**Background**

Small survey offices and university labs map quarries, fields and river banks that have no runway. They need a fixed-wing survey drone that takes off and lands vertically, sold complete from a catalogue. The maker is a small shop in plastics and light machining. It has no laminating room, and its volume can't pay for steel moulds.

**Goals**

- Wing span 2.5 m nominal; take-off mass at most 13 kg.
- Payload 2 kg.
- 120 minutes in the air with the standard mapping camera, cruising at 18 m/s or more.
- Hover on 2.2 kW.
- Carry 3.8 g at full take-off mass.
- One person rigs it in 15 minutes. No packed piece is longer than 1.6 m, so that it fits an estate car.
- Catalogue price under 9,000 euros without camera.

**Constraints**

- 100 aircraft a year.
- Power comes from two packs that the maker stocks: 22.8 V, 25 Ah, 205 x 63 x 91 mm and 2.5 kg each, used in series at 45.6 V. They must go back in the same place at every flight.
- The standard camera weighs 0.45 kg. Its body is 74 x 100 x 42 mm, its lens 62 mm across and 48 mm long, and it hangs from two M3 threads 40 mm apart. It looks straight down.
- It works from tarmac and short grass, from -20 to 40 °C, in light rain.
- It must survive a landing with half its weight pushing sideways on one ground contact.
- One hand movement cuts all power, at a place at least 200 mm from any propeller's sweep.

**Design reasoning**

**Two kinds of flight, two kinds of propeller**

At 13 kg the aircraft weighs 127.5 N. Four 16 inch rotors sweep 0.52 m², so the ideal hover power is 127.5^1.5 / √(2 × 1.225 × 0.52) = 1.28 kW. At 58% overall that is 2.2 kW, the whole allowance; 13 inch rotors would want 2.7 kW. The packs hold 1,140 Wh. A plain multicopter using 80% of that stays up 25 minutes, so a wing has to do the mapping.

In cruise I expect a lift-to-drag ratio near 12: 10.6 N of drag at 20 m/s is 212 W, or about 300 W from the packs. With three minutes of hover, (0.8 × 1,140 − 110) / 300 gives 2.7 hours.

Could the lift rotors tilt and pull in cruise? Their pitch is 137 mm, so at 20 m/s they must turn at 8,760 rpm before they give any thrust, and their top speed is 9,000. Coarser blades would spoil the hover. I fix the four lift rotors and add a 15 x 12 inch pusher at the tail. The price is 1.2 kg of lift drives that do nothing in cruise, but there are no tilting joints to build.

The wing has about 0.59 m² with its centre section. At 20 m/s it needs a lift coefficient of 0.88; at 1.3 it stalls at 16.5 m/s. The rotors stand on two booms in a square of 810 mm, which leaves 114 mm between front disc and leading edge and 29 mm between rear disc and trailing edge. A square of 740 would put the rear discs over the wing. The V-tail sits on the fuselage's cone, because carrying it on the booms would make each some 260 mm longer.

**A wing that comes off**

A one-piece wing breaks the 1.6 m limit. Each panel slides onto two carbon joiners, 20 x 16 and 10 x 8 mm, and a draw latch holds it. A thumb screw through a tongue of the root rib catches the wing if the latch lets go. At 3.8 g each panel lifts 240 N, centred 0.51 m out: 123 N m at the root, or 265 MPa in the main joiner alone. Outboard of the boom the 16 x 14 spar takes over. There 163 N × 0.38 m = 62 N m, and 62,000 / 166 mm³ is about 370 MPa. That is high: with a factor of 1.5 the tube must stand 555 MPa in bending, and its seller has yet to confirm that.

Glass laminate would make the lightest skins, but the shop can't lay it up. I form ABS sheet in hollow tools instead. This asks for halves that part at their widest line, with 1.5° of draft. Fuselage walls are 1 mm. Wing skins are 0.45 mm on PVC foam, 3 mm thick above and 2 below. The foam is cut on a steel-rule die, since PVC must not go on the laser.

ABS moves far more with temperature than carbon. So each wing spar is bonded in one rib only and has 1.5 mm of end play, and the joiners stop 3.9 mm short of their sockets' floors.

Parts full of sockets and bosses, such as root ribs, fairings and motor mounts, are sintered in PA12. At 100 sets a year that needs no moulds. The fuselage's frames and decks are 3 mm plywood, laser cut, with tabs that locate one another. The fuselage's and wings' sleeves all cure on one master jig, and the rear seats are slotted 0.6 mm fore and aft, so any wing fits any fuselage.

**Booms, legs and drives**

Each boom is a 20 x 17 carbon tube in formed shells, hung under the wing on two M5 bolts 134 mm apart. With both rotors at 64 N the tube bends with about 22 N m beside the slot for its leads, roughly 120 MPa. A front rotor pulling alone presses the front bolt's bush up into the wing with 64 × 517 / 134 = 247 N, and pulls on the rear bolt with 64 × 383 / 134 = 183 N. The leg's spar is 6 mm plywood bonded round the tube. Half the weight sideways on one foot twists that bond with 12 N m: 12,000 / (2π × 10² × 6) = 3.2 MPa.

A lift motor takes 550 W in hover. At 85% efficiency and about 6,200 rpm that is 0.72 N m, against 1.1 rated. Double thrust wants about 1.4, against a peak of 1.8. The pusher needs about 0.5 N m in cruise and is rated for 1.6. All five drive directly, each on two ball bearings.

An aileron of 492 x 40 mm at 20 m/s needs about 245 Pa × 0.0197 m² × 0.04 m × 0.5 = 0.1 N m, and a ruddervator less. The servos are rated for 0.6 through 300:1 steel gears. Servo arm and horn are both 18 mm, so the torque passes one to one. The hinges are aramid tape under the upper skin.

**Power, leads and air lines**

Hover draws 48 A. All five motors at peak torque draw 4 × 49 + 72 = 268 A, for seconds. The packs' contacts carry 150 A and 300 A peak, and a 200 A fuse sits in the link between the packs. An isolator key in that same link cuts everything. It sits in the left side under the wing root, just over 250 mm from the nearest disc.

A distribution block feeds each boom by 10 AWG, through root and boom plugs that mate blind as the joints close; their sockets float 0.8 mm every way. The power board carries no motor current. The airspeed sensor's spigots point down and end 23 mm above the pitot mouth, so water runs back out of the hoses.

Motors, controllers, servos, autopilot, radios, plugs and carbon tubes are all bought.

**Closing it up and getting back in**

Decks, frames and sleeves are bonded up first and set into the left fuselage half. The tail cone and the right half close round them, with the leads already laid. Most of the electrics go in afterwards through three hatches and come out the same way. The packs sit in the nose between two stops with 0.5 mm to spare at each end, so the balance repeats. In the field the order is tail panels, joiners, wings, booms, packs, hatches, and the key last.

**Check against the brief**

- Span: met, 2.50 m.
- Take-off mass: to be tested. My budget is 11.6 kg, but with the standard camera my running sum is 12.0 kg plus about 0.5 kg of cable, because ABS is heavier than laminate. Adhesive, filler and paint must fit into the 0.5 kg that is left.
- Payload 2 kg: missed. On that sum at most 0.95 kg, camera included, fits under 13 kg, less what adhesive, filler and paint weigh. 2 kg would make 12.5 − 0.45 + 2 = 14.05 kg before adhesive, and I see no cheap way to shed the excess. Would the buyer take less payload, or more mass and hover power?
- 120 minutes, 18 m/s and 2.2 kW: to be tested. I estimate 160 minutes at 20 m/s, and the hover figure has no margin.
- 3.8 g: to be tested. The tubes' strength isn't shown yet, and by estimate the upper wing skins buckle somewhere between 1.0 and 1.7 times that load. Aircraft practice asks for 1.5, so a wing must first hold 1.5 × 240 = 360 N on the bench, with denser foam if it fails, as the tubes leave no room for thicker.
- Packed length: met, 1.40 m for the fuselage with its motor.
- Rigging in 15 minutes: to be tested.
- Packs: met. They lie side by side in the nose.
- Camera: it fits, but its view is to be tested. At 20 m/s the nose rides some 4° high, and a level camera would look that much forward. So its sintered plate holds it 4° nose-down, and 4 − 4 = 0° leaves it looking straight down. At the glass, 98 mm below its seat, this carries its axis 98 × tan 4° = 7 mm aft, and the 56 mm window sits there. Wedged under a flat plate, the lens would reach 0.5 mm into the glass, and the mounts travel 3 mm. The plate therefore rises between the mounts, which leaves 5 mm. The nose's angle in flight and the view through the window have to be tested.
- Sideways landing: to be tested. The leg's bond sees 3.2 MPa, but I haven't worked out the spar's neck, the two boom bolts, which take the same twist, or the fin as the third ground contact.
- Cold, heat and rain: to be tested. At -20 °C the skin takes 1.1 of the joiners' 3.9 mm.
- Power cut: met, just over 250 mm from the key's outer end.
- Price: not costed. Fixed rotors, formed skins, stock tubes and sintered parts without moulds serve it.

Three more weak spots remain. The pusher's blades pass 25 mm above level ground, which is little on grass. Landings on short grass have to be tested, and the autopilot must still be set to keep the blades stopped on the ground and below 5 m. Four rotors can't spare one in hover, and four more would add 1.2 kg. So the motors must start only by radio, from outside a cleared circle, and the autopilot needs a setting not to leave that circle while the lift rotors carry the aircraft; its radius has to be worked out. The camera hangs on four soft mounts of 2 N/mm, which pass about 7% of the pusher's shake at 82 Hz; a 2 kg payload would sag 2.45 mm of their 3 mm travel, so it needs stiffer ones.

Whatever must still be worked out, proved or answered above is not yet in the model that follows, and all of it holds up release.

design.py (build123d, millimetres) builds the pieces and their assembly, and ends with product, the parts list, where each made piece names the folder of its shop programs. Its other words: bodies: what moves as one, the first standing still; joins: how the copies of a body hold; joints: a tree, each at 0 in the pose drawn; loops: pins that close a linkage; cables: drawn only; order: each copy with the way it comes from, and how far; show: about six seconds of the product at work; yearly: how many are made in a year; spec: the ratings, loads, sizes and flows of such a product; drives: what moves each axis; tools: tool points with their payload; balances: it walks, flies, swims or balances. Part 1 of 5:

FILE: design.py
"""Lift-plus-cruise survey drone, 2.5 m span. x runs to the nose and y to the left wing; x = 0 is the middle of the rotor square."""
import math
from bisect import bisect
from dataclasses import dataclass
from functools import cache
from itertools import accumulate

from build123d import *


# ---------------------------------------------------------------- shop allowances
# The halves are closed on a bead of thickened adhesive; glass tape backs the seams of the fuselage and the wing's leading edge
DRAFT = 1.5  # at the parting of every formed half
SEAM = 0.09  # each half stops so far short of the parting: the bond line
BOND, LONG_BOND = 0.12, 0.18  # between a skin and what is bonded into it; under cores and spars, where the skin's wall varies
PLAY = 0.2  # across a slot, pocket or bore that takes a bonded part
PLY = 3
PRINT_WALL, EDGE = 1.1, 0.5  # edge: the chamfer of turned pieces
PILOT, PILOT_LARGE, CLEAR_SMALL, CLEAR_M3, CLEAR_M4, INSERT_HOLE = 1.8, 2.4, 2.4, 3.4, 4.5, 4
LAP, LAP_WALL = 6, 1.2  # how far a frame or seat reaches under the skin that it backs, and its thickness
TAPE = (20, 0.3)  # glass tape behind a seam: wide, thick
T_NUT, T_NUT_FLANGE = (4, 2.8), (8, 0.8)  # M3, behind plywood: barrel and flange, across and high
UNIT_FOOT, UNIT_COUNTERBORE = 4, 6.5  # what a screw clamps of a holder or block, and the way down to it

# ---------------------------------------------------------------- fuselage
# x, half width, belly, back
BODY = [(-838, 25, 190, 240), (-720, 29, 180, 246), (-600, 37, 162, 251), (-480, 48, 138, 256), (-350, 63, 109, 261),
        (-220, 80, 85, 268), (-100, 91, 72, 273), (20, 95, 69, 274), (140, 94, 72, 269), (250, 90, 77, 257),
        (330, 82, 82, 241), (390, 68, 90, 221), (432, 51, 102, 200), (458, 30, 121, 179), (469, 12, 139, 163)]
TAIL_X, JOINT_X, CAP_X, NOSE_X, NOSE_Z = BODY[0][0], -458, BODY[-1][0], 471, 151
BODY_FULLNESS = (2.3, 2.7)  # back, belly: 2 is an ellipse
BODY_WALL, NECK_D = 1, 11
PITOT, PITOT_BORE = [(4.4, -16), (5, -15.5), (5, -8), (7.6, -8), (8.6, -7.5), (8.6, 0), (NECK_D, 0), (NECK_D, 2)], 3  # diameter, place along it
STATIC_PORT, STATIC_BORE, STATIC_AT = [(2.4, -8), (3, -7.5), (3, -1.5), (8, -1.5), (8, 0)], 1.5, (400, 140)  # one in each side, at x, z
LINING = BODY_WALL + BOND
# Hatch outlines seen from the side (x, z); each is open toward the outside of the body
FRONT_HATCH = [(403, 181), (424, 300), (122, 300), (148, 218)]
REAR_HATCH = [(-216, 219), (-184, 310), (-428, 310), (-418, 208)]
BELLY_HATCH = [(85, 142), (-150, 142), (-150, 30), (85, 30)]
HATCH_R, HATCH_GAP, HATCH_WALL = 14, 0.8, 1.1  # wall: of the two top hatches, which are drawn less deep than the fuselage
SEAL_SEAT = HATCH_WALL + BOND + LAP_WALL  # under the outer face
HATCH_LAP, GASKET = 8, (6, 2)  # a hatch's frame reaches so far under the skin and into the opening; its foam seal
TONGUE, HOOK_SLOPE = (16, 2.2, 5), {"front": 55, "rear": 28}  # wide, thick, reach under the frame; the angle at which it goes in
COWL, COWL_AT, COWL_HOLE = (26, 14, 5), (-386, 24), 8  # two air outlets on the rear hatch
FRONT_CATCH, REAR_CATCH = (147, 41), (-408, 24)  # x, y of the two knurled screws of each top hatch
BELLY_LATCH_X = -34
ANTENNA_X, COMPASS_X, SPARE_PAD_X, LEAD_Y, LEAD_D = -121, -511, 0, 6, 5
ANTENNA_PAD, SPARE_PAD = (40, 3), (26, 3)  # across, high
WHIP_X, WHIP_Z, WHIP_FOOT, WHIP_LENGTH, SMA_D = -372, 161, 62, 140, 6.35  # SMA, 1/4-36
WHIP_BOSS, JACK = (11, 8), (8, 2, 16)  # the boss in the skin: across, long; the bulkhead jack: across flats, nut and collar, thread
AERIAL_X, AERIAL_Z, AERIAL_HOLE = -350, 131, 6
GROMMET, GROMMET_Y = (4, 7), -47  # bore and length, inner end
# Inner frames, by the x or z of their middle plane
NOSE_FRAME_X, MAIN_FRAME_X, BAY_FRAME_X, JOINT_FRAME_X = 378, 80, -145, -440
TRAY_Z, DECK_Z, SHELF_Z, CHEEK_Y, CHEEK_TOP = 105, 187, 171, 50, 246
TAB_Y, TAB_W, CHEEK_TABS, FRAME_RIM = 22, 20, (-110, 45), 14
RIM_RELIEF = 2.6  # frames are flat over the seams, where a formed half also stays up to 0.5 thicker
BATTERY, BATTERY_X, BATTERY_PAD, STRAP_XS, STRAP = (205, 63, 91), 226, 2, (184, 268), (20, 1.5)
BATTERY_Z = TRAY_Z + PLY / 2 + BATTERY_PAD
BATTERY_STOP, STOP_PEG, STOP_PEG_Y = (8, 100, 10), 5, 38
STOP_X = (BATTERY[0] + BATTERY_STOP[0]) / 2 + 0.5
# Connectors with two 8 mm contacts: section, nose, flange, its screws and the contacts to each side of the middle
MAIN_PLUG, MAIN_NOSE, MAIN_FLANGE, MAIN_SCREW, MAIN_POLE = (30, 14), 12, (46, 4), 19.5, 7
BATTERY_PLUG_Y, BATTERY_PLUG_Z, MAIN_PLUG_BACK, MAIN_SOCKET, LOOP_KEY = 24, 222, 9, 22, 16
SWITCH_PANEL, SWITCH_PANEL_AT, SWITCH_PANEL_Y, SWITCH_X, ISOLATOR_X = (84, 22, 2.5), (28, 163), 92.5, 2, 44  # in the left side, under the wing's root
SWITCH, LINK_WAY = (10, 12.5, 18), (49, 40, 10)  # thread, bezel, depth; the deck's hole for the lead to the isolator
# Both fuses, the current sensor and the distribution block hang under the centre deck, their lids and screws toward the belly hatch
FUSE, FUSE_X, FUSE_STUD_Y, FUSE_SCREWS = (26, 68, 24), 40, -15, [(8, -28), (-8, 28)]  # holder of a MIDI fuse
SENSOR, SENSOR_X, BLOCK, BLOCK_X, BLOCK_SCREWS = (16, 30, 16), -103.5, (30, 64, 20), -127.5, [(10, -26), (-10, 26)]
SENSOR_HOLE, SENSOR_HOLE_Y = 9, 7  # across, off the sensor's middle: only the plus lead passes it, and the minus lead runs beside the case
BLADE_FUSE, BLADE_FUSE_AT, BLADE_FUSE_SCREWS = (14, 26, 20), (-100, -33), [(0, 8)]  # holder of the power board's mini blade fuse
MAIN_WAY, SMALL_WAY, PUSHER_WAY = (-74, 30, 26), (-104, 21, 12, 6), (179, 20, 9)  # the deck's ways for the main and the thin leads (x, [y,] long, wide); the bay frame's (z, wide, high)
CAMERA_X, CAMERA, LENS, CAMERA_PLATE, DAMPER, DAMPER_AT, CAMERA_SCREW_Y = -32, (74, 100, 42), (62, 48), (106, 86, 2.5), (14, 12), (46, 36), 20
CAMERA_TILT, CAMERA_RISE, CAMERA_ROOF = 4, 3, (82, 52, 8.5)  # nose-down, as the nose rides so high in cruise; the camera's seat above the underside of its plate's feet; the roof over it
DAMPER_THREAD, BACKING_PAD = 4, 8  # depths
DAMPER_END, DAMPER_WALL, DAMPER_TRAVEL = (10, 1.5), 0.8, 3  # four of 2 N/mm carry the camera at 21 Hz, a quarter of the pusher's speed in cruise
WINDOW_X, WINDOW_D, GLASS, GLASS_Z, INLET_X, INLET, INLET_PITCH = -39, 56, (62, 2), 75, 48, (36, 5), 11  # the window lies where the tilted camera's axis meets it
BOARD, BOARD_CORNER, BOARD_X, BOARD_HOLES, SPACER = (96, 76, 1.6), 4, -260, (43, 33), 8
AUTOPILOT, AUTOPILOT_X, AUTOPILOT_PAD, PORT_XS, PORT_Y = (84, 44, 22), -362, 3, (23, 30, 37), 13
RADIO, RADIO_AT, RECEIVER, RECEIVER_AT = (54, 34, 17), (-345, 40), (38, 22, 11), (-345, -37)
# The airspeed sensor stands above the pitot mouth and the static ports, its spigots down, so that water runs back out of both lines
AIRSPEED, AIRSPEED_Z, AIRSPEED_SPIGOT, PITOT_SPIGOT_X = (16, 22, 16), 180, 6, 394
TEE, TEE_Z, NOSE_BAR_Z, AIRSPEED_WAY, TRAY_WAY_X = (3, 18, 10), 152, 146, (26, 94), 367  # tee: across, arms, stem; the way of the sensor's lead
SHELF_WAYS = [(-180, 0, 36, 30), (-310, 53, 13, 14), (-386, 38, 18, 14), (-380, -38, 18, 14)]  # cable ways: x, y, long, wide
SHELF_WINDOW_X = -210
# The pusher's controller is screwed into a notch of the keel from outside, its fins in the airstream
PUSHER_ESC, PUSHER_ESC_X, ESC_FLANGE, ESC_FINS, ESC_SCREWS, KEEL_NOTCH = (86, 38, 14), -330, (104, 46, 2.5), (7, 5.5), (47.5, 17), (128, 11)
# Plugs: wide, high, body, nose. The lift drives' have the 3.5 mm contacts of XT60 and MR60, the pusher's the 4.5 mm contacts of XT90
CONTROLLER_PLUG, PHASE_PLUG, PUSHER_SUPPLY_PLUG, PUSHER_PHASE_PLUG = (24, 8.6, 9, 8), (22, 8.6, 9, 8), (30, 12, 12, 10), (33, 12, 12, 10)
PHASE_SLOT, PHASES_R = (16.6, 7.6), 17  # passes the pusher's leads one by one; their contacts snap into the plug afterwards
LEAD_PLUG, LEAD_PLUG_DEPTH = (9, 5), 5  # a servo's plug, and how far it stands out
GRIP = -0.02  # the play of a plug that its sprung contacts hold
# Where the leads plug into the power board (x, y on the board)
BOARD_PLUGS = {"battery": (34, 0), "pusher": (34, 27), "left wing": (43, 19), "right wing": (43, -19), "camera": (43, 0),
               "autopilot": (-42.5, 0), "supply A": (-36, 8), "supply B": (-36, -8), "left tail": (-43, 21), "right tail": (-43, -21)}

# ---------------------------------------------------------------- tail cone and fin
# z, leading edge, trailing edge, thickness
FIN = [(198, -603, -801, 16), (110, -672, -812, 13), (24, -740, -824, 10), (13, -750, -823, 9), (6, -759, -820, 8), (2, -768, -813, 7)]
CONE_XS, CONE_WALL, FIN_BLEND, FIN_PAD = (TAIL_X + 13, JOINT_X - 0.3), 1, 1, (42, 8)
SPIGOT, FIREWALL, STUB_SOCKET, STUB_END = 12, 4, 11.6, -26
TAIL_SLEEVE, TAIL_WEB, TAIL_RIM, TAIL_WAYS = 15, 3, 18, [(235, 20, 12), (192, 32, 20)]  # the tail frame's cable ways: z, wide, high
VENT_X, VENT_Z, VENT, VENT_PITCH, VENTS = -708, 194, (10, 2.5), 7, 5
PUSHER_Z, CROSS_R, CROSS_T = 215, 30, 3
LEAD_SLEEVE = (0.5, 12)  # wall and length


# ---------------------------------------------------------------- wing and tail panels
@dataclass(frozen=True)
class Panel:
    """A straight-tapered flying surface in its own frame: y from the root outward, the chord in z = 0."""
    root: tuple  # leading and trailing edge at y = 0
    outer: tuple  # the same at y = span
    span: float
    thick: float  # NACA four-digit section
    camber: float
    sheet: float  # the skins are formed from it
    wall: float  # as it comes out of the mould
    lining: float  # wall and bond line: ribs lie so far under the outer face
    edge: float  # half the thickness of the trailing edge, where the skins meet on their bond line
    flap: tuple  # from y, to y, chord
    travel: tuple  # degrees down, up
    servo_y: float
    spar: tuple  # x, z, outside, bore, from y, to y
    plug: tuple  # x, z, wide, high
    latch_x: float
    ribs: tuple  # y of the plywood ribs
    rib_nose: float  # the share of the chord at which they begin
    tip: tuple  # how far it reaches past the span, where the tangents of its round edge meet, how far it curls up and rakes aft


WING = Panel(root=(112, -180), outer=(26, -154), span=1050, thick=0.12, camber=0.03, sheet=0.5, wall=0.45, lining=0.6, edge=0.5, flap=(520, 1012, 40), travel=(28, 22),
             servo_y=600, spar=(-27, 5.5, 16, 14, 4, 906), plug=(-52, 9, 26, 13), latch_x=22, ribs=(514, 690, 900, 1018), rib_nose=0.18, tip=(90, 83, 40, 4))
TAIL = Panel(root=(92, -107), outer=(-6, -123), span=282, thick=0.1, camber=0, sheet=1, wall=0.85, lining=1.08, edge=1.1, flap=(18, 268, 37), travel=(20, 28),
             servo_y=76, spar=(28, 0, 8, 6, -44, 136), plug=(-12, 0, 12, 6), latch_x=48, ribs=(130, 205), rib_nose=0.05, tip=(50, 43, 0, 0))
TIP_CHORD, TIP_THINNING = 7, 0.4  # at the point of a tip; the share of its thickness that a wing's section loses as it curls up
PAST_PARTING = 3  # how far the shape of a skin runs on past its parting
WING_Z, INCIDENCE, DIHEDRAL, ROOT_Y, ROOT_GAP = 218, 2, 1, 112, 0.2
TAIL_ROOT_X, TAIL_Z, TAIL_DIHEDRAL, TAIL_ROOT_Y = -700, 214, 32, 50
CENTRE = Pos(0, 0, WING_Z) * Rot(0, -INCIDENCE, 0)  # the wing's centre section
PLACE = {WING: CENTRE * Pos(0, ROOT_Y, 0) * Rot(DIHEDRAL, 0, 0), TAIL: Pos(TAIL_ROOT_X, 0, TAIL_Z) * Rot(TAIL_DIHEDRAL, 0, 0) * Pos(0, TAIL_ROOT_Y, 0)}
PITCH_PLAY = 0.6  # the seats of rear sleeves and tail pins are slotted so far fore and aft, so that they never fight the main tube for its place
MAIN_TUBE, REAR_TUBE = (-2, 11.7, 20, 16, 22, 0), (-75, 10.2, 10, 8, 12, PITCH_PLAY)  # x, z, joiner, its bore, sleeve, slot
TUBE_PLAY, SLEEVE_START, SLEEVE_LENGTH, ROOT_RIB, BOOM_RIB, RIB_WEB = 0.1, 0.4, 297, 12, (283, 303), 2
JOINER_END, BUFFER = 407, 4  # 3.9 short of the boom rib's floor, of which the skin takes 1.1 at -20 C; a foam pad so thick on each floor keeps a joiner in the middle
END_PLAY = 1.5  # each carbon tube is bonded in one rib and slides in the others, as the ABS skin grows and shrinks along it
SLEEVE_FLOOR = SLEEVE_START + SLEEVE_LENGTH + END_PLAY
CORE, CORE_SHARES, CORE_GAP = {1: 3, -1: 2}, (0.05, 0.9), 0.7  # upper and lower; the shares of the chord that they cover; the room round ribs and frames
CORE_SLIT = (3, 50, 0.3)  # slits in its nose let the air out of the bond: wide, apart, to this share of the chord
NOSE_TAPE, WEB = 6, 2  # how far the tape reaches behind the leading edge; the rear spars
WING_WAY = (-52, 2.5, 8)  # the hole for the servo's lead in the rib outboard of the boom: x, z, across
TAIL_PIN = (-48, 4, 30)  # x, across, long
FAIRING = [(-ROOT_GAP, 0), (-18, 0.3), (-36, 1.6), (-62, 4.5)]  # y from the root, how far it has grown
FAIRING_LAND = -39.5  # it is cut square here, where it would run out on the back in a feather edge
LUG, LUG_Y, LUG_EYE = [(11, 20), (0, 39), (-8, 39), (-54, 19)], -5, (-4, 33, 4)
PLUG_DEPTH, PLUG_NOSE, PLUG_GAP, SHOULDER = 11, 6, 0.35, 1.2  # gap: between a mated plug and socket; shoulder: behind each
SOCKET_DEPTH, SOCKET_NOSE = {WING: 16, TAIL: 11}, {WING: 10, TAIL: PLUG_NOSE}  # the sockets that mate blind at roots and booms
FLOAT, FRAME_WALL, FRAME_RIB = 0.8, 1.1, (1.4, 1.5)  # each floats so far every way in a bonded frame, on two ribs: their reach into it, thick
LATCH_SCREWS, KEEPER_Y, KEEPER, KEEPER_HEAD = (7, -9), 5, (5, 2.6), (7, 0.6)  # neck and head: across, high
KEEPER_INSERT, KEEPER_HOLES = 10, {WING: CLEAR_M4, TAIL: CLEAR_SMALL}  # a wing's keeper stands on a brass insert so long, which comes up through the skin
LOCK_AT, LOCK_TONGUE, LOCK_PLAY, LOCK_SCREW = (-100, -7), (12, 13, 5), 0.6, 16  # a thumb screw under the fairing pins a tongue of the root rib: wide, long, thick
WEB_SEAT = {WING: 0.55, TAIL: 0.98}  # the rear web's foot, above the outside of the lower skin
HINGE_GAP, FLAP_END_GAP, FLAP_BEVEL, FLAP_WALL, FOLD_R = 0.4, 1, 32, 0.5, 1
STRIP = (14, 0.3)  # the hinge: aramid tape under the upper skins
# Servo and its parallel linkage, about the output shaft
SERVO_X, SERVO_Y, SERVO_T, SERVO_LUGS, SERVO_LUG_Y = (-8, 22), (-40, -5), 10, (-11, 25), -18
ARM, LINK, LINK_PIN, COVER_DROP, CLEVIS, PUSHROD = 18, 55, 1.5, 7.3, 15.5, 36
COVER, COVER_AT, COVER_SCREWS, COVER_RIM, ARM_SLOT = (56, 58, 1), (7, -18), (48, 50), 3.5, (20, 4)

# ---------------------------------------------------------------- booms
ROTOR_X, ROTOR_Y, BOOM_Z, BOOM_WALL, BOOM_LOWER_WALL = 405, 405, 189, 1.1, 1.05
BOOM_LINING = BOOM_WALL + LONG_BOND
POD_R, POD_UP, POD_DOWN, POD_NECK, POD_FULLNESS, POD_TOP, POD_BOTTOM = 38, 20, 17, 20, 2.8, 15, -13
# x, half width, depth below and height above the boom's axis, fullness
BOOM = [(-385, 32.3, 16.1, 19, 2.8), (-365, 21, 14.8, 15.8, 2.5), (-340, 16, 13.6, 13.8, 2.3), (-300, 14.5, 13.5, 12.5, 2.2), (-205, 14.5, 13.5, 12.5, 2.2),
        (-170, 14.5, 14, 20, 2.3), (-140, 15, 15, 34, 2.6), (-100, 16, 16, 45, 2.8), (50, 16, 17, 46, 2.8), (88, 16, 17, 35, 2.6),
        (112, 15.5, 16, 21, 2.3), (140, 15, 14.5, 14, 2.2), (175, 14.5, 13.5, 12.5, 2.2), (300, 14.5, 13.5, 12.5, 2.2), (340, 16, 13.6, 13.8, 2.3),
        (365, 21, 14.8, 15.8, 2.5), (385, 32.3, 16.1, 19, 2.8)]
BOLT_XS, BOLT_HEAD, BOLT_EYE, BOLT_THREAD, BOLT_GRIP, BUSH_D = (22, -112), (11, 8), 3, (5, 0.8, 12), 8, 10
BOLT_PLAY = 1  # of a bolt in its bush, and of the bush in the boom's shell: the nylon rib shrinks in the cold, and the boom's carbon tube does not
BUSH_BORE = BOLT_THREAD[0] + BOLT_PLAY
BUSH_FOOT = (12, 7)  # its shoulder bears in the boom rib
SPRING_WASHER = (10, 5.3, 0.5)  # DIN 137, pressed flat under each bolt's head
BOOM_TUBE, TUBE_END, HANGER, HANGER_BORE, HANGER_TOP = (20, 17), 361, (25, 12, 12), 21.1, 23
HANGER_LINER, HANGER_HOLE = (21, 20.1, 13), (9, 10)  # a glass-epoxy sleeve keeps the aluminium off the carbon; the blind hole: tapped, drilled so deep
BOOM_PLUG_X, BOOM_PLUG_Z, LEAD_SLOT, SADDLE = -52, 20.5, (30, 12), (44, 17, 19)  # the saddle that seats the plug on the tube: long, wide, top
BOOM_PIN, PIN_HOLE, MOUNT_PIN_X = (1.5, 5), 1.55, 355.5  # a glass-fibre pin through the tube's wall sets the place and the roll of each hanger and mount
PIN_DRILL = 1.6  # opens the sintered pin hole of a mount to an even size
MOUNT_D, MOUNT_BOSS_D, MOUNT_LAND, MOUNT_SOCKET, MOUNT_DECK, MOUNT_NECK = 59, 52, 44, 34, 11.3, (45.5, 29.4, 10)  # neck: long, wide, top
COOLING, COOLING_SCREW, COOLING_FIN, COOLING_FIN_YS = (55, 1.6), (24, 125), (1.2, 5), (3.9, 8.1, 12.3, 16.5)  # screws: radius, angle
DRAIN_D, DRAIN_AT = 3, (4, 22)  # two drains in the cooling plate
MOTOR_BACKING = (26, 1.5)  # square, thick
LIFT_ESC, LIFT_ESC_X, LIFT_ESC_SCREWS, LIFT_ESC_SOCKET_X, LIFT_WIRE = (60, 26, 11), -9.5, (-30, 6), -22.5, 3.5  # a slim controller; 14 AWG silicone wire
# A lift motor's leads come down through a potted slot, and lie in a flat half turn above the controller; opened out, it lets their plug hang below the pod
LIFT_WAY, LIFT_SLOT, LEAD_PITCH, LEAD_BEND, POTTING = (-4.5, 17.5), (13, 5), 4, 3 * LIFT_WIRE, 6
LEG_ROOT, LEG_FOOT = (82, 98, 18), (51, 50, 8)  # x, chord, thickness
LEG_BLEND = (16, 5, 22)  # how far a leg's root fairing runs along the boom, round it, and down the leg
FOOT, FOOT_PAD = (56, 12), 2
LEG_SPAR_X, LEG_SPAR_TOP, LEG_SPAR_T = 60, 14, 6  # its thickness is the lap on the boom's tube, which holds the leg against side loads
BLADE_ANGLES, PUSHER_ANGLE = (88, 7, 90, 7), -65  # front left, rear left, front right, rear right


# ---------------------------------------------------------------- motors and propellers
@dataclass(frozen=True)
class Motor:
    d: float
    base: float  # height of the fixed foot
    height: float  # to the propeller's seat
    hub: float  # how far that seat stands above the bell's rim
    shaft: float
    stub: float  # shaft above the seat
    bearing: tuple  # outside, width
    screw: float
    circle: float


LIFT = Motor(d=60, base=4, height=24, hub=3, shaft=4, stub=8, bearing=(11, 4), screw=3, circle=25)
PUSH = Motor(d=50, base=7, height=64, hub=8, shaft=8, stub=24, bearing=(16, 5), screw=4, circle=30)
# radius, leading edge, trailing edge, thickness
LIFT_BLADE = [(6, 8, -8, 5), (22, 8, -9, 5), (42, 12, -23, 4.5), (68, 16, -28, 4), (105, 15, -22, 3.4), (145, 12, -15, 2.6), (185, 9, -10, 1.9), (198, 6, -9, 1.6), (203, 0, -8, 1.2)]
PUSH_BLADE = [(7, 7, -7, 8), (24, 8, -8, 7.5), (48, 12, -15, 6), (80, 15, -19, 4.6), (120, 13, -16, 3.4), (160, 9, -11, 2.3), (183, 5, -7, 1.6), (190, 0, -6, 1.2)]
LIFT_PITCH, PUSH_PITCH, LIFT_HUB, PUSH_HUB, PROP_SCREW_R, PROP_PLATE = 137, 305, (22, 7), (24, 12), 6, (20, 2)

UP, DOWN = (Align.CENTER, Align.CENTER, Align.MIN), (Align.CENTER, Align.CENTER, Align.MAX)
OUTWARD, FLIP = Rot(-90, 0, 0), Rot(180, 0, 0)  # turn z into y, and into -z
BOTH = (1, -1)


# ================================================================ lines and lofts
def smooth(table, at):
    """The row of a table at any first value, on curves that pass through its rows and never overshoot them."""
    rates = [[(v - u) / (b[0] - a[0]) for u, v in zip(a[1:], b[1:])] for a, b in zip(table, table[1:])]
    slopes = [rates[0], *([2 * p * q / (p + q) if p * q > 0 else 0 for p, q in zip(a, b)] for a, b in zip(rates, rates[1:])), rates[-1]]
    k = min(max(bisect([row[0] for row in table], at) - 1, 0), len(table) - 2)
    h = table[k + 1][0] - table[k][0]
    t = (at - table[k][0]) / h
    return [(1 + 2 * t) * (1 - t) ** 2 * a + t * (1 - t) ** 2 * h * p + t * t * (3 - 2 * t) * b + t * t * (t - 1) * h * q
            for a, b, p, q in zip(table[k][1:], table[k + 1][1:], slopes[k], slopes[k + 1])]


def steps(start, end, count):
    return [start + (end - start) * k / (count - 1) for k in range(count)]


def spaced(points, count):
    """So many points at even steps along a finely divided line."""
    run = [0, *accumulate(math.dist(a, b) for a, b in zip(points, points[1:]))]
    spots = [(min(bisect(run, s), len(run) - 1), s) for s in steps(0, run[-1], count)]
    return [tuple(u + (v - u) * (s - run[i - 1]) / (run[i] - run[i - 1]) for u, v in zip(points[i - 1], points[i])) for i, s in spots]


def arch(half, rise, fullness):
    """A quarter of a section, from the parting (half, 0) to the crown (0, rise), leaning in by the draft."""
    lean = math.tan(math.radians(DRAFT)) * rise
    circle = [(math.cos(t) ** (2 / fullness), math.sin(t) ** (2 / fullness)) for t in steps(0, math.pi / 2, 121)[:-1]] + [(0, 1)]
    return [((half - lean * up) * out, rise * up) for out, up in circle]


def curve(points, ways=None):
    points = [Vector(p) for p in points]
    step = (points[1] - points[0]).length
    return Edge.make_spline(points, ways and [Vector(w) * step for w in ways], parameters=list(range(len(points))), scale=False)


def lines(*points):
    return list(Wire.make_polygon(points, close=False).edges())


def arcs(points):
    """A chain of arcs through an odd number of points, as the laser cuts it."""
    return [Edge.make_three_point_arc(*points[k:k + 3]) for k in range(0, len(points) - 2, 2)]


def mirrored(place):
    """The place on the right that answers to one on the left."""
    (x, y, z), (a, b, c) = place.position, place.orientation
    return Location((x, -y, z), (-a, b, -c))


def pair(place, flat=None):
    """Left and right place of one piece, which is symmetric about its y = 0, or about its x = 0 or z = 0 if flat names that axis."""
    return [place, mirrored(place) * {None: Rot(), "z": Rot(180, 0, 0), "x": Rot(0, 0, 180)}[flat]]


def spot(place, *point):
    return (place * Pos(*point)).position


def way(place, *direction):
    return spot(place, *direction) - place.position


# ---------------------------------------------------------------- fuselage
def body_row(x, inset=0.0):
    """Half width, belly and back at x, so far under the outer face."""
    table = [(-math.sqrt(NOSE_X - r[0]), *r[1:]) for r in BODY]
    behind, here, ahead = (smooth(table, -math.sqrt(NOSE_X - x - d)) for d in (-0.5, 0, 0.5))
    return [v + sign * inset * math.hypot(1, b - a) for v, a, b, sign in zip(here, behind, ahead, (-1, 1, -1))]


def body_line(half, belly, back):
    """The left half of a section as fine (y, z) points, from the back down to the belly."""
    mid, high = (belly + back) / 2, (back - belly) / 2
    return [(y, mid + z) for z, y in arch(high, half, BODY_FULLNESS[0])] + [(y, mid - z) for z, y in arch(high, half, BODY_FULLNESS[1])[-2::-1]]


def body_width(x, z, inset=0.0):
    return smooth([(h, y) for y, h in body_line(*body_row(x, inset))[::-1]], z)[0]


def body_top(x, y=0, inset=0.0, side=1):
    """Height of the back (1) or the belly (-1)."""
    return smooth(body_line(*body_row(x, inset))[::side][:110], y)[0]


def on_back(x, y):
    """A place on the back's skin, its z square to it."""
    normal = Vector(body_top(x - 1, y) - body_top(x + 1, y), body_top(x, y - 1) - body_top(x, y + 1), 2)
    return Plane((x, y, body_top(x, y)), x_dir=Vector(0, 1, 0).cross(normal), z_dir=normal).location


def on_flank(x, z):
    """A place on the left side's skin; its y points down and its z out."""
    normal = Vector(body_width(x - 1, z) - body_width(x + 1, z), 2, body_width(x, z - 1) - body_width(x, z + 1))
    return Plane((x, body_width(x, z), z), x_dir=normal.cross(Vector(0, 0, 1)), z_dir=normal).location


@cache
def hull(inset=0.0, half=False, x0=JOINT_X, x1=CAP_X):
    """The fuselage as a solid, so far under its outer face. half: the left side only, reaching 2 past the middle."""
    if inset > 0 and x1 == CAP_X:
        x0, x1 = x0 - 1, x1 - inset
    outline = [(x, 2 * body_row(x)[0]) for x in steps(x0, x1, 400)]
    lean, past, wires = math.tan(math.radians(DRAFT)), Vector(0, -2 - inset, 0), []
    for x, _ in spaced(outline, max(4, round((x1 - x0) / 22))):
        points = spaced(body_line(*body_row(x, inset)), 21)
        left, right = (curve([(x, s * y, z) for y, z in points], [(0, s, -lean), (0, -s, -lean)]) for s in BOTH)
        wires.append(Wire([left, *(lines(left @ 1, left @ 1 + past, left @ 0 + past, left @ 0) if half else [right])]))
    return Solid.make_loft(wires)


@cache
def hatch_outline(name, inset=0.0):
    with BuildSketch() as outline:
        Polygon(*{"front": FRONT_HATCH, "rear": REAR_HATCH, "belly": BELLY_HATCH}[name], align=None)
        fillet(outline.vertices(), HATCH_R)
        if inset:
            offset(amount=-inset)
    return outline.sketch


def hatch_edge(name, y=0, inset=0.0, depth=0.0):
    """(x, z) of a top hatch's front edge, so far into the opening and so deep under the skin."""
    (x0, z0), (x1, z1) = {"front": FRONT_HATCH, "rear": REAR_HATCH}[name][:2]
    x, lean = x0, (x1 - x0) / (z1 - z0)
    for _ in range(6):
        z = body_top(x, y, depth)
        x = x0 + lean * (z - z0) - inset * math.hypot(1, lean)
    return x, z


def across(outline):
    """An outline seen from the side, drawn right through the fuselage."""
    with BuildPart() as prism:
        extrude(Plane.XZ * outline, 120, both=True)
    return prism.part


# ---------------------------------------------------------------- wing and tail sections
def edges_at(panel, y):
    return [a + (b - a) * y / panel.span for a, b in zip(panel.root, panel.outer)]


def naca(t):
    """Half thickness of the four-digit section of thickness 1, at the share t of its chord."""
    return 5 * (0.2969 * math.sqrt(t) - 0.126 * t - 0.3516 * t ** 2 + 0.2843 * t ** 3 - 0.1036 * t ** 4)


def shares(count, start=0.0, end=1.0):
    """Shares of the chord, close together at the leading edge."""
    return [root ** 2 for root in steps(math.sqrt(start), math.sqrt(end), count)]


def foil_z(panel, t, chord, side):
    return chord * (panel.camber * (1 - ((t - 0.4) / (0.4 if t < 0.4 else 0.6)) ** 2) + side * panel.thick * naca(t)) + side * panel.edge * t


def skin_z(panel, x, y, side=1):
    lead, trail = edges_at(panel, y)
    return foil_z(panel, (lead - x) / (lead - trail), lead - trail, side)


def skin_slope(panel, x, y, side=1):
    return math.degrees(math.atan((skin_z(panel, x - 1, y, side) - skin_z(panel, x + 1, y, side)) / 2))


def foil_points(panel, lead, trail, side, inset=0.0, start=0.0, end=None):
    """(x, z) along the upper (1) or lower (-1) face, so far under it, between two shares of the chord."""
    chord, points = lead - trail, []
    for share in shares(21, start, end or 1 - inset / chord):
        if share == 0:
            points.append((lead - inset, 0))
            continue
        z = foil_z(panel, share, chord, side)
        slope = math.atan((foil_z(panel, share + 1e-6, chord, side) - z) / (1e-6 * chord))
        points.append((lead - share * chord - side * inset * math.sin(slope), z - side * inset * math.cos(slope)))
    return points


def foil_wire(panel, place, lead, trail, inset=0.0, start=0.0, end=None):
    upper, lower = (curve([(x, 0, z) for x, z in foil_points(panel, lead, trail, side, inset, start, end)]) for side in BOTH)
    return place * Wire([upper, *lines(upper @ 1, lower @ 1), lower, *(lines(lower @ 0, upper @ 0) if start else [])])


def panel_body(panel, y0, y1, inset=0.0, start=0.0, end=None):
    return Solid.make_loft([foil_wire(panel, Pos(0, y, 0), *edges_at(panel, y), inset, start, end) for y in (y0, y1)], ruled=True)


def tip_row(panel, share):
    """y, rise, leading and trailing edge at that share of the way round a tip, whose edge is a parabola."""
    long, corner, rise, rake = panel.tip
    y, point = panel.span + 2 * share * (1 - share) * corner + share ** 2 * long, edges_at(panel, panel.span + long)[1] - rake + TIP_CHORD
    lead = (1 - share) ** 2 * panel.outer[0] + 2 * share * (1 - share) * edges_at(panel, panel.span + corner)[0] + share ** 2 * point
    curl = ((y - panel.span) / long) ** 2
    return y, rise * curl, lead, edges_at(panel, y)[1] - rake * curl


def tip_points(panel, share, side, inset, end):
    """Along a section of the tip, so far under its outer face. Toward the point the camber fades, and the inner face is squared up along the tip's climb."""
    def at(share, t):
        y, rise, lead, trail = tip_row(panel, share)
        size = (lead - trail) * (1 - TIP_THINNING * rise / WING.tip[2])
        return Vector(lead - t * (lead - trail), y, rise + foil_z(panel, t, size, side) - foil_z(panel, t, size, 0) * share)

    (y, rise, *_), points = tip_row(panel, share), []
    for t in shares(21, end=end):
        outward, aft = ((near - at(share, t)).normalized() for near in (at(share + 1e-5, t), at(share, t + 1e-8)))
        point = at(share, t) - outward.cross(aft).normalized() * side * inset
        points.append(tuple(point + Vector(0, 1, 2 * rise / (y - panel.span)) * (y - inset - point.Y) * share ** 14))
    return points


@cache
def panel_half(panel, side, inset=0.0, beyond=0.0):
    """What lies above (1) or below (-1) the chords from the root to the point of the tip, reaching a little past them and, by beyond, past the root."""
    def closed(points):
        face, past = curve(points), points[0][2] - side * PAST_PARTING * (1 + inset)
        return Wire([face, *lines(face @ 1, (*points[-1][:2], past), (*points[0][:2], past), face @ 0)])

    end = 1.04 if inset else 1  # the inner face runs out through the trailing edge
    straight = [closed([(x, y, z) for x, z in foil_points(panel, *edges_at(panel, y), side, inset, end=end)]) for y in steps(-beyond, panel.span, 8)]
    tip = [closed(tip_points(panel, share, side, inset, end)) for share in steps(0, 1, 15)[1:]]
    with BuildPart() as half:
        add(Solid.make_loft(straight))
        add(Solid.make_loft([straight[-1], *tip]))
    return half.part


def past_parting(panel, side, gap):
    """All that lies above (1) or below (-1) the surface of the chords, from gap on."""
    long, rise = 1.2 * panel.tip[0], 1.2 ** 2 * panel.tip[2]
    start, bend, end = (-30, 0), (panel.span, 0), (panel.span + long, rise)
    with BuildPart() as room:
        with BuildSketch(Plane.YZ * Pos(0, side * gap)):
            with BuildLine():
                if rise:
                    Bezier(bend, (panel.span + long / 2, 0), end)
                Polyline(end, (end[0], side * 90), (start[0], side * 90), start, bend if rise else end)
            make_face()
        extrude(amount=220, both=True)
    return room.part


def hinge_point(panel, y):
    """In the middle of the hinge tape."""
    x = edges_at(panel, y)[1] + panel.flap[2]
    return Vector(x, y, skin_z(panel, x, y) - panel.lining - STRIP[1] / 2)


@cache
def hinge(panel):
    """On the hinge line under the upper skin, abreast of the servo arm; y along the line."""
    inner, outer = (hinge_point(panel, y) for y in panel.flap[:2])
    along = (outer - inner).normalized()
    forward = along.cross(Vector(0, 0, 1))
    return Plane(inner + along * (panel.servo_y - panel.flap[0]), x_dir=forward, z_dir=forward.cross(along)).location


def in_plan(place):
    """The same place, laid flat in z = 0."""
    forward = way(place, 1, 0, 0)
    return Pos(place.position.X, place.position.Y) * Rot(0, 0, math.degrees(math.atan2(forward.Y, forward.X)))


def flap_length(panel):
    return panel.flap[1] - panel.flap[0]


def flap_middle(panel):
    return hinge(panel) * Pos(0, (panel.flap[0] + panel.flap[1]) / 2 - panel.servo_y, 0)


@cache
def shaft_offset(panel):
    """The servo's shaft from the hinge line: one link away, and so high that the cover lies flush in the lower skin."""
    under = spot(hinge(panel), LINK, 0, 0)
    drop = skin_z(panel, under.X, under.Y, -1) + COVER_DROP - under.Z
    return Vector(math.sqrt(LINK ** 2 - drop ** 2), 0, drop)


@cache
def servo_place(panel):
    middle = spot(hinge(panel), LINK + COVER_AT[0], 0, 0)
    return hinge(panel) * Pos(shaft_offset(panel)) * Rot(0, skin_slope(panel, middle.X, middle.Y, -1), 0)


def latch_place(panel):
    """On the upper skin at the root joint."""
    return Pos(panel.latch_x, 0, skin_z(panel, panel.latch_x, 0)) * Rot(0, skin_slope(panel, panel.latch_x, 0), 0)


def keeper_place(panel):
    return latch_place(panel) * Pos(0, KEEPER_Y, skin_z(panel, panel.latch_x, KEEPER_Y / 2) - skin_z(panel, panel.latch_x, 0))


def joiner_place(tube):
    """A joiner's axis at the wing root, in the wing's frame; z points outward."""
    return Rot(-DIHEDRAL, 0, 0) * Pos(tube[0], 0, tube[1]) * OUTWARD


def plug_place(panel):
    return joiner_place(panel.plug) if panel is WING else Pos(panel.plug[0], 0, panel.plug[1]) * OUTWARD


def frame_size(panel):
    """Of the frame in which a socket floats."""
    return [side + 2 * (FLOAT + FRAME_WALL) for side in panel.plug[2:]]


def lock_place():
    """Under the root fairing, on the seat of the lock's screw."""
    return Rot(-DIHEDRAL, 0, 0) * Pos(*LOCK_AT, round(skin_z(WING, LOCK_AT[0], 0, -1) - 0.5, 1))


def tongue_place():
    """Where the middle of the lock's tongue meets the root; z points inward along it."""
    return lock_place() * Pos(0, -LOCK_AT[1], LOCK_SCREW / 2 + LOCK_PLAY) * OUTWARD * FLIP


def spar_place(panel):
    return Pos(panel.spar[0], 0, panel.spar[1]) * OUTWARD


# ---------------------------------------------------------------- booms
BOOM_PLACE, SOLE_Z = Pos(0, ROTOR_Y, BOOM_Z), FOOT_PAD - BOOM_Z
BOOM_IN_WING = PLACE[WING].inverse() * BOOM_PLACE
PODS = [Rot(0, 0, turn) * Pos(ROTOR_X, 0, 0) for turn in (0, 180)]


def wing_above(x, side, across=0):
    """Height of the wing's upper (1) or lower (-1) face above the boom's axis."""
    at = spot(BOOM_IN_WING, x, across, WING_Z + 10 - BOOM_Z)
    return spot(BOOM_IN_WING.inverse(), at.X, at.Y, skin_z(WING, at.X, at.Y, side)).Z


def bush_length(x):
    return math.ceil(wing_above(x, 1) + 0.8 - HANGER_TOP)


def boom_row(x, inset):
    out, radius = abs(x) - ROTOR_X, POD_R - inset
    if out > -POD_NECK:
        high = (1 - abs(out / radius) ** 3) ** (1 / 3)
        return math.sqrt(radius ** 2 - out ** 2), (POD_DOWN - inset) * high, (POD_UP - inset) * high, POD_FULLNESS
    behind, here, ahead = (smooth(BOOM, x + d) for d in (-0.5, 0, 0.5))
    return *(v - inset * math.hypot(1, b - a) for v, a, b in zip(here[:3], behind, ahead)), here[3]


def under_pod(inset):
    """What lies below a pod (y, z); its underside has draft to both sides of the keel."""
    with BuildSketch() as below:
        keel = [(y, POD_BOTTOM + inset + (abs(y) - MOUNT_D / 2) * math.tan(math.radians(DRAFT))) for y in (2 * POD_R, 0, -2 * POD_R)]
        Polygon(*keel, (-2 * POD_R, -30), (2 * POD_R, -30), align=None)
    return below.sketch


@cache
def boom_half(side, inset=0.0):
    """The upper (1) or lower (-1) half of a boom, with the flats of its pods and the saddle under the wing."""
    end, lean, past, wires = ROTOR_X + POD_R - inset - 0.6, math.tan(math.radians(DRAFT)), Vector(0, 0, -side * (1 + inset)), []
    outline = [(x, *(3 * v for v in boom_row(x, inset)[:3])) for x in steps(-end, end, 3000)]
    for x, *_ in spaced(outline, 90):
        half, down, up, fullness = boom_row(x, inset)
        quarter = arch(half, up if side > 0 else down, fullness)
        points = spaced(quarter + [(-y, z) for y, z in quarter[-2::-1]], 17)
        face = curve([(x, y, side * z) for y, z in points], [(0, -lean, side), (0, -lean, -side)])
        wires.append(Wire([face, *lines(face @ 1, face @ 1 + past, face @ 0 + past, face @ 0)]))
    saddle = [(x, wing_above(x, -1, -16) - 0.6 - inset * (1 + (x > 60) * 0.1)) for x in (-165, -130, -90, -50, -10, 25, 50, 68, 80)]
    with BuildPart() as boom:
        add(Solid.make_loft(wires))
        if side > 0:
            with BuildSketch(Plane.XZ):
                with Locations(*[(s * ROTOR_X, POD_TOP - inset) for s in BOTH]):
                    Rectangle(4 * POD_R + 60, 20, align=(Align.CENTER, Align.MIN))
                with BuildLine():
                    Spline(*saddle)
                    Polyline(saddle[-1], (saddle[-1][0] + 12, saddle[-1][1] + 4), (saddle[-1][0] + 12, 60), (saddle[0][0], 60), saddle[0])
                make_face()
        else:
            with BuildSketch(*[Plane.YZ.offset(s * ROTOR_X) for s in BOTH]):
                add(under_pod(inset))
        extrude(amount=2 * POD_R, both=True, mode=Mode.SUBTRACT)
    return boom.part


def blade(rows, pitch, hub):
    """One blade along x of a propeller that turns counter-clockwise seen from +z; a positive pitch pulls toward +z."""
    wires = []
    for radius, _ in spaced([(r, 2 * smooth(rows, r)[0]) for r in steps(rows[0][0], rows[-1][0], 200)], 20):
        lead, trail, thick = smooth(rows, radius)
        twist = math.degrees(math.atan(pitch / (2 * math.pi * max(radius, 60)))) * min(1, (radius - rows[0][0]) / 40)
        upper, lower = (curve([(0, lead + (trail - lead) * t, s * (thick * naca(t) + 0.2 * t)) for t in shares(9)]) for s in BOTH)
        wires.append(Pos(radius, 0, hub / 2) * Rot(twist, 0, 0) * Wire([upper, *lines(upper @ 1, lower @ 1), lower]))
    return Solid.make_loft(wires)


def fin_half(inset=0.0, beyond=0.0):
    """The left half of the fin, reaching 2 past the middle."""
    wires, table = [], FIN[::-1]
    for z, _ in spaced([(z, smooth(table, z)[0]) for z in steps(table[0][0], table[-1][0], 200)], 22):
        lead, trail, thick = smooth(table, z)
        sweep_back = (smooth(table, z + 0.5)[0] - lead) / 0.5
        lead, trail, past = lead - 0.7 * inset * math.hypot(1, sweep_back), trail + 0.6 * inset, -2 - inset
        face = curve([(lead + (trail - lead) * t, thick * naca(t) + t - inset, z) for t in shares(13)])
        wires.append(Wire([face, *lines(face @ 1, (trail, past, z), (lead, past, z), face @ 0)]))
    with BuildPart() as fin:
        add(Solid.make_loft(wires))
        if beyond:
            extrude(Face(wires[0]), beyond, dir=(0, 0, -1))
    return fin.part


# ---------------------------------------------------------------- places that several pieces share
def on_side(place):
    """The same place, let down onto the fuselage's side."""
    return place * Pos(0, 0, body_width(place.position.X, place.position.Z) - place.position.Y)


BELLY_LATCH = on_flank(BELLY_LATCH_X, BELLY_HATCH[0][1] + 4) * Pos(0, 4, 0)  # on the seam of the belly hatch
BELLY_BASE, BELLY_KEEPER = on_side(BELLY_LATCH * Pos(0, LATCH_SCREWS[1], 0)), on_side(BELLY_LATCH * Pos(0, KEEPER_Y - 2, 0)) * Pos(0, 2, 0)
BELLY_SCREWS = [BELLY_LATCH * Pos(s * LATCH_SCREWS[0], LATCH_SCREWS[1], 0) for s in BOTH]
CATCHES = {"front": pair(on_back(*FRONT_CATCH)), "rear": pair(on_back(*REAR_CATCH))}
PUSHER = Pos(TAIL_X - CROSS_T, 0, PUSHER_Z) * Rot(0, -90, 0)
PUSHER_LEAD = Rot(0, 0, 135) * Pos(PHASES_R, 0, 0)
COWLS, STATIC_PLACE = pair(on_back(*COWL_AT)), on_flank(*STATIC_AT)
KEEL_SLOPE = math.degrees(math.atan((body_row(PUSHER_ESC_X - 50)[1] - body_row(PUSHER_ESC_X + 50)[1]) / 100))
ESC_PLACE = Pos(PUSHER_ESC_X, 0, body_row(PUSHER_ESC_X)[1]) * Rot(0, KEEL_SLOPE, 0) * Pos(0, 0, KEEL_NOTCH[1])  # on the floor of the keel's notch
SWITCH_PLACE, ISOLATOR = (Pos(x, SWITCH_PANEL_Y, SWITCH_PANEL_AT[1]) * OUTWARD for x in (SWITCH_X, ISOLATOR_X))
JACK_PLACE = Pos(WHIP_X, JACK[1] + WHIP_BOSS[1] - WHIP_FOOT, WHIP_Z) * Rot(90, 0, 0)  # on the inner face of the whip's mount
CROSS_PLACES = [Rot(0, 0, 45 + 90 * k) * Pos(CROSS_R, 0, 0) for k in range(4)]
COOLING_SCREWS = [Rot(0, 0, COOLING_SCREW[1] + turn) * Pos(COOLING_SCREW[0], 0, 0) for turn in (0, 180)]
SHELF_TOP, SHELF_UNDER, DECK_TOP, DECK_UNDER = SHELF_Z + PLY / 2, SHELF_Z - PLY / 2, DECK_Z + PLY / 2, DECK_Z - PLY / 2
FUSE_PLACE, SENSOR_PLACE, BLOCK_PLACE, BLADE_FUSE_PLACE = (Pos(x, y, DECK_UNDER) * FLIP for x, y in ((FUSE_X, 0), (SENSOR_X, MAIN_POLE + SENSOR_HOLE_Y), (BLOCK_X, 0), BLADE_FUSE_AT))
HOLDER_SCREWS = [place * Pos(*at) for place, screws in ((FUSE_PLACE, FUSE_SCREWS), (BLADE_FUSE_PLACE, BLADE_FUSE_SCREWS), (BLOCK_PLACE, BLOCK_SCREWS)) for at in screws]
POST_X = NOSE_FRAME_X + PLY
AIRSPEED_X, TEE_X = (POST_X + (PLY + deep) / 2 for deep in (AIRSPEED[0], TEE[0] + 2))


def motor_screws(motor):
    return [Rot(0, 0, 90 * k + 45 * (motor is LIFT)) * Pos(motor.circle / 2, 0, 0) for k in range(4)]


def phase_slot(motor):
    """The way of a motor's three leads, through its foot and what it stands on."""
    with BuildSketch() as slot:
        if motor is LIFT:
            with Locations(LIFT_WAY):
                SlotOverall(*LIFT_SLOT, rotation=90)
        else:
            with Locations(PUSHER_LEAD):
                RectangleRounded(*PHASE_SLOT[::-1], 2)
    return slot.sketch


def lift_leads():
    """Where each of a lift motor's leads passes that slot, the innermost first."""
    return [(LIFT_WAY[0], LIFT_WAY[1] + k * LEAD_PITCH) for k in (-1, 0, 1)]


def seat_section(d, slot=0.0):
    """The seat of a tube or pin, slotted so far to both sides along x."""
    with BuildSketch() as section:
        if slot:
            SlotOverall(d + 2 * slot, d)
        else:
            Circle(d / 2)
    return section.sketch


def keel_notch(grown=0.0):
    with BuildSketch() as notch:
        with Locations(Pos(ESC_PLACE.position.X, ESC_PLACE.position.Z) * Rot(0, 0, -KEEL_SLOPE) * Pos(0, -30)):
            RectangleRounded(KEEL_NOTCH[0] + 2 * grown, 60 + 2 * grown, KEEL_NOTCH[1] + grown)
    return notch.sketch


def switch_opening(grown=0.0):
    with BuildSketch() as opening:
        with Locations(SWITCH_PANEL_AT):
            RectangleRounded(SWITCH_PANEL[0] + 2 * grown, SWITCH_PANEL[1] + 2 * grown, 4 + grown)
    return opening.sketch

def cover_screws():
    return [Pos(COVER_AT[0] + a * COVER_SCREWS[0] / 2, COVER_AT[1] + b * COVER_SCREWS[1] / 2, 0) for a in BOTH for b in BOTH]


def corners(x, half):
    return [(x + a * half[0], b * half[1]) for a in BOTH for b in BOTH]


def right_hand(piece):
    return mirror(piece, Plane.XZ)


# ================================================================ fuselage skin
def body_holes(side):
    """What is routed through a side wall, beside the hatches: (x, z) outlines."""
    with BuildSketch() as holes:
        for tube in (MAIN_TUBE, REAR_TUBE):
            at = spot(CENTRE, tube[0], 0, tube[1])
            with Locations((at.X, at.Z)):
                add(seat_section(tube[4] + 2 * PLAY, tube[5]))
        at = spot(CENTRE, WING.plug[0], 0, WING.plug[1])
        with Locations((at.X, at.Z)):
            SlotOverall(WING.plug[2], WING.plug[3] + 3)
        if side > 0:
            add(switch_opening())
        else:
            with Locations((WHIP_X, WHIP_Z)):
                Circle(WHIP_BOSS[0] / 2 + PLAY)
            with Locations((AERIAL_X, AERIAL_Z)):
                Circle(AERIAL_HOLE / 2)
    return holes.sketch


def body_plug(inset=0.0, x0=JOINT_X):
    """The left half of the body with the neck for the pitot socket."""
    with BuildPart() as plug:
        add(hull(inset, True, x0))
        with Locations(Pos(CAP_X - 4, 0, NOSE_Z) * Rot(0, 90, 0)):
            Cylinder(NECK_D / 2 - inset, NOSE_X - CAP_X + 4 + inset + (x0 < JOINT_X) * 4, align=UP)
    return plug.part


@cache
def body_shell():
    with BuildPart() as shell:
        add(body_plug())
        add(body_plug(BODY_WALL), mode=Mode.SUBTRACT)
        split(bisect_by=Plane((0, SEAM, 0), z_dir=(0, 1, 0)))
        for name in ("front", "rear", "belly"):
            extrude(Plane.XZ * hatch_outline(name), 120, both=True, mode=Mode.SUBTRACT)
        extrude(Plane.XZ * keel_notch(), 120, both=True, mode=Mode.SUBTRACT)
        with Locations(*BELLY_SCREWS):
            Cylinder(CLEAR_SMALL / 2, 10, mode=Mode.SUBTRACT)
        with Locations(STATIC_PLACE):
            Cylinder(STATIC_BORE / 2, 10, mode=Mode.SUBTRACT)
    return shell.part


def make_fuselage_left():
    with BuildPart() as side:
        add(body_shell())
        extrude(Plane.XZ * body_holes(1), 120, both=True, mode=Mode.SUBTRACT)
        with Locations((ANTENNA_X, LEAD_Y, body_top(ANTENNA_X))):
            Cylinder(LEAD_D / 2, 10, mode=Mode.SUBTRACT)
    return side.part


def make_fuselage_right():
    with BuildPart() as side:
        add(body_shell().mirror(Plane.XZ))
        extrude(Plane.XZ * body_holes(-1), 120, both=True, mode=Mode.SUBTRACT)
    return side.part


def hatch_skin(name):
    with BuildPart() as hatch:
        extrude(Plane.XZ * hatch_outline(name, HATCH_GAP), 120, both=True)
        add(hull(), mode=Mode.INTERSECT)
        add(hull(BODY_WALL if name == "belly" else HATCH_WALL), mode=Mode.SUBTRACT)
    return hatch.part


def top_hatch(name):
    with BuildPart() as hatch:
        add(hatch_skin(name))
        with Locations(*CATCHES[name]):
            Cylinder(CLEAR_M3 / 2, 10, mode=Mode.SUBTRACT)
        if name == "rear":
            with Locations(*COWLS):
                Cylinder(COWL_HOLE / 2, 10, mode=Mode.SUBTRACT)
    return hatch.part


def make_front_hatch():
    return top_hatch("front")


def make_rear_hatch():
    return top_hatch("rear")


def make_vent_cowl():
    """A hood over a hole of the rear hatch, open toward the tail; its foot is curved like the back."""
    (long, wide, high), (x, y) = COWL, COWL_AT
    sag = sum(spot(COWLS[0].inverse(), x, y + s * wide / 2, body_top(x, y + s * wide / 2)).Z for s in BOTH) / -2
    radius = round(wide ** 2 / 8 / sag) + 8
    with BuildPart() as cowl:
        for inset, mode in ((0, Mode.ADD), (PRINT_WALL, Mode.SUBTRACT)):
            for along, size in ((-long / 2 - inset, 1), (0, 0.85), (long / 2 - 4 * inset, 0.3 + 0.2 * inset)):
                with BuildSketch(Plane.YZ.offset(along)), Locations((0, -1)):
                    Ellipse(wide / 2 * math.sqrt(size) - inset, (high + 1) * size - inset)
            loft(mode=mode)
        with Locations((0, 0, BOND - radius)):
            Cylinder(radius, 2 * long, rotation=(0, 90, 0), mode=Mode.SUBTRACT)
    return cowl.part


def belly_openings():
    """The camera's window and the cooling air's inlet"""
    with BuildSketch() as openings:
        with Locations((WINDOW_X, 0)):
            Circle(WINDOW_D / 2)
        with Locations((INLET_X, 0)), GridLocations(0, INLET_PITCH, 1, 3):
            SlotOverall(*INLET)
    return openings.sketch


def make_belly_hatch():
    with BuildPart() as hatch:
        add(hatch_skin("belly"))
        extrude(belly_openings(), 100, mode=Mode.SUBTRACT)
        with Locations(*pair(BELLY_KEEPER, "x")):
            Cylinder(CLEAR_SMALL / 2, 10, mode=Mode.SUBTRACT)
    return hatch.part


def antenna_pad(x, size):
    with BuildPart() as pad:
        with Locations((x, 0, body_top(x) + size[1])):
            Cylinder(size[0] / 2, 14, align=DOWN)
        fillet(pad.edges().sort_by(Axis.Z)[-1], 1.2)
        add(hull(-BOND, False, x - 30, x + 30), mode=Mode.SUBTRACT)
        if x != SPARE_PAD_X:
            with Locations((x, LEAD_Y, body_top(x))):
                Cylinder(LEAD_D / 2, 20, mode=Mode.SUBTRACT)
    return pad.part


def make_antenna_pad():
    return antenna_pad(ANTENNA_X, ANTENNA_PAD)


def make_compass_pad():
    return antenna_pad(COMPASS_X, ANTENNA_PAD)


def make_spare_pad():
    return antenna_pad(SPARE_PAD_X, SPARE_PAD)


def latch_seat(place):
    """What a panel's root has for its latch: a pad under the seat, and what is cut away over it and for its two screws."""
    with BuildPart() as pad:
        with Locations(place * Pos(0, LATCH_SCREWS[1], 0)):
            Box(2 * LATCH_SCREWS[0] + 6, 8, 7, align=DOWN)
    with BuildPart() as room:
        with Locations(place * Pos(0, -8, 0)):
            Box(2 * LATCH_SCREWS[0] + 7, 17, 5, align=UP)
        with Locations(*[place * Pos(s * LATCH_SCREWS[0], LATCH_SCREWS[1], 0) for s in BOTH]):
            Cylinder(PILOT / 2, 16, mode=Mode.ADD)
    return pad.part, room.part


def plug_pocket(size, way_out=4):
    """Takes a plug or a socket's frame, whose back stops on a shoulder at z = 0; the leads pass on through."""
    wide, high = size
    with BuildPart() as pocket:
        Box(wide + PLAY, high + PLAY, PLUG_DEPTH + 12, align=UP)
        Box(wide - 3, high - 2, way_out, align=DOWN)
    return pocket.part
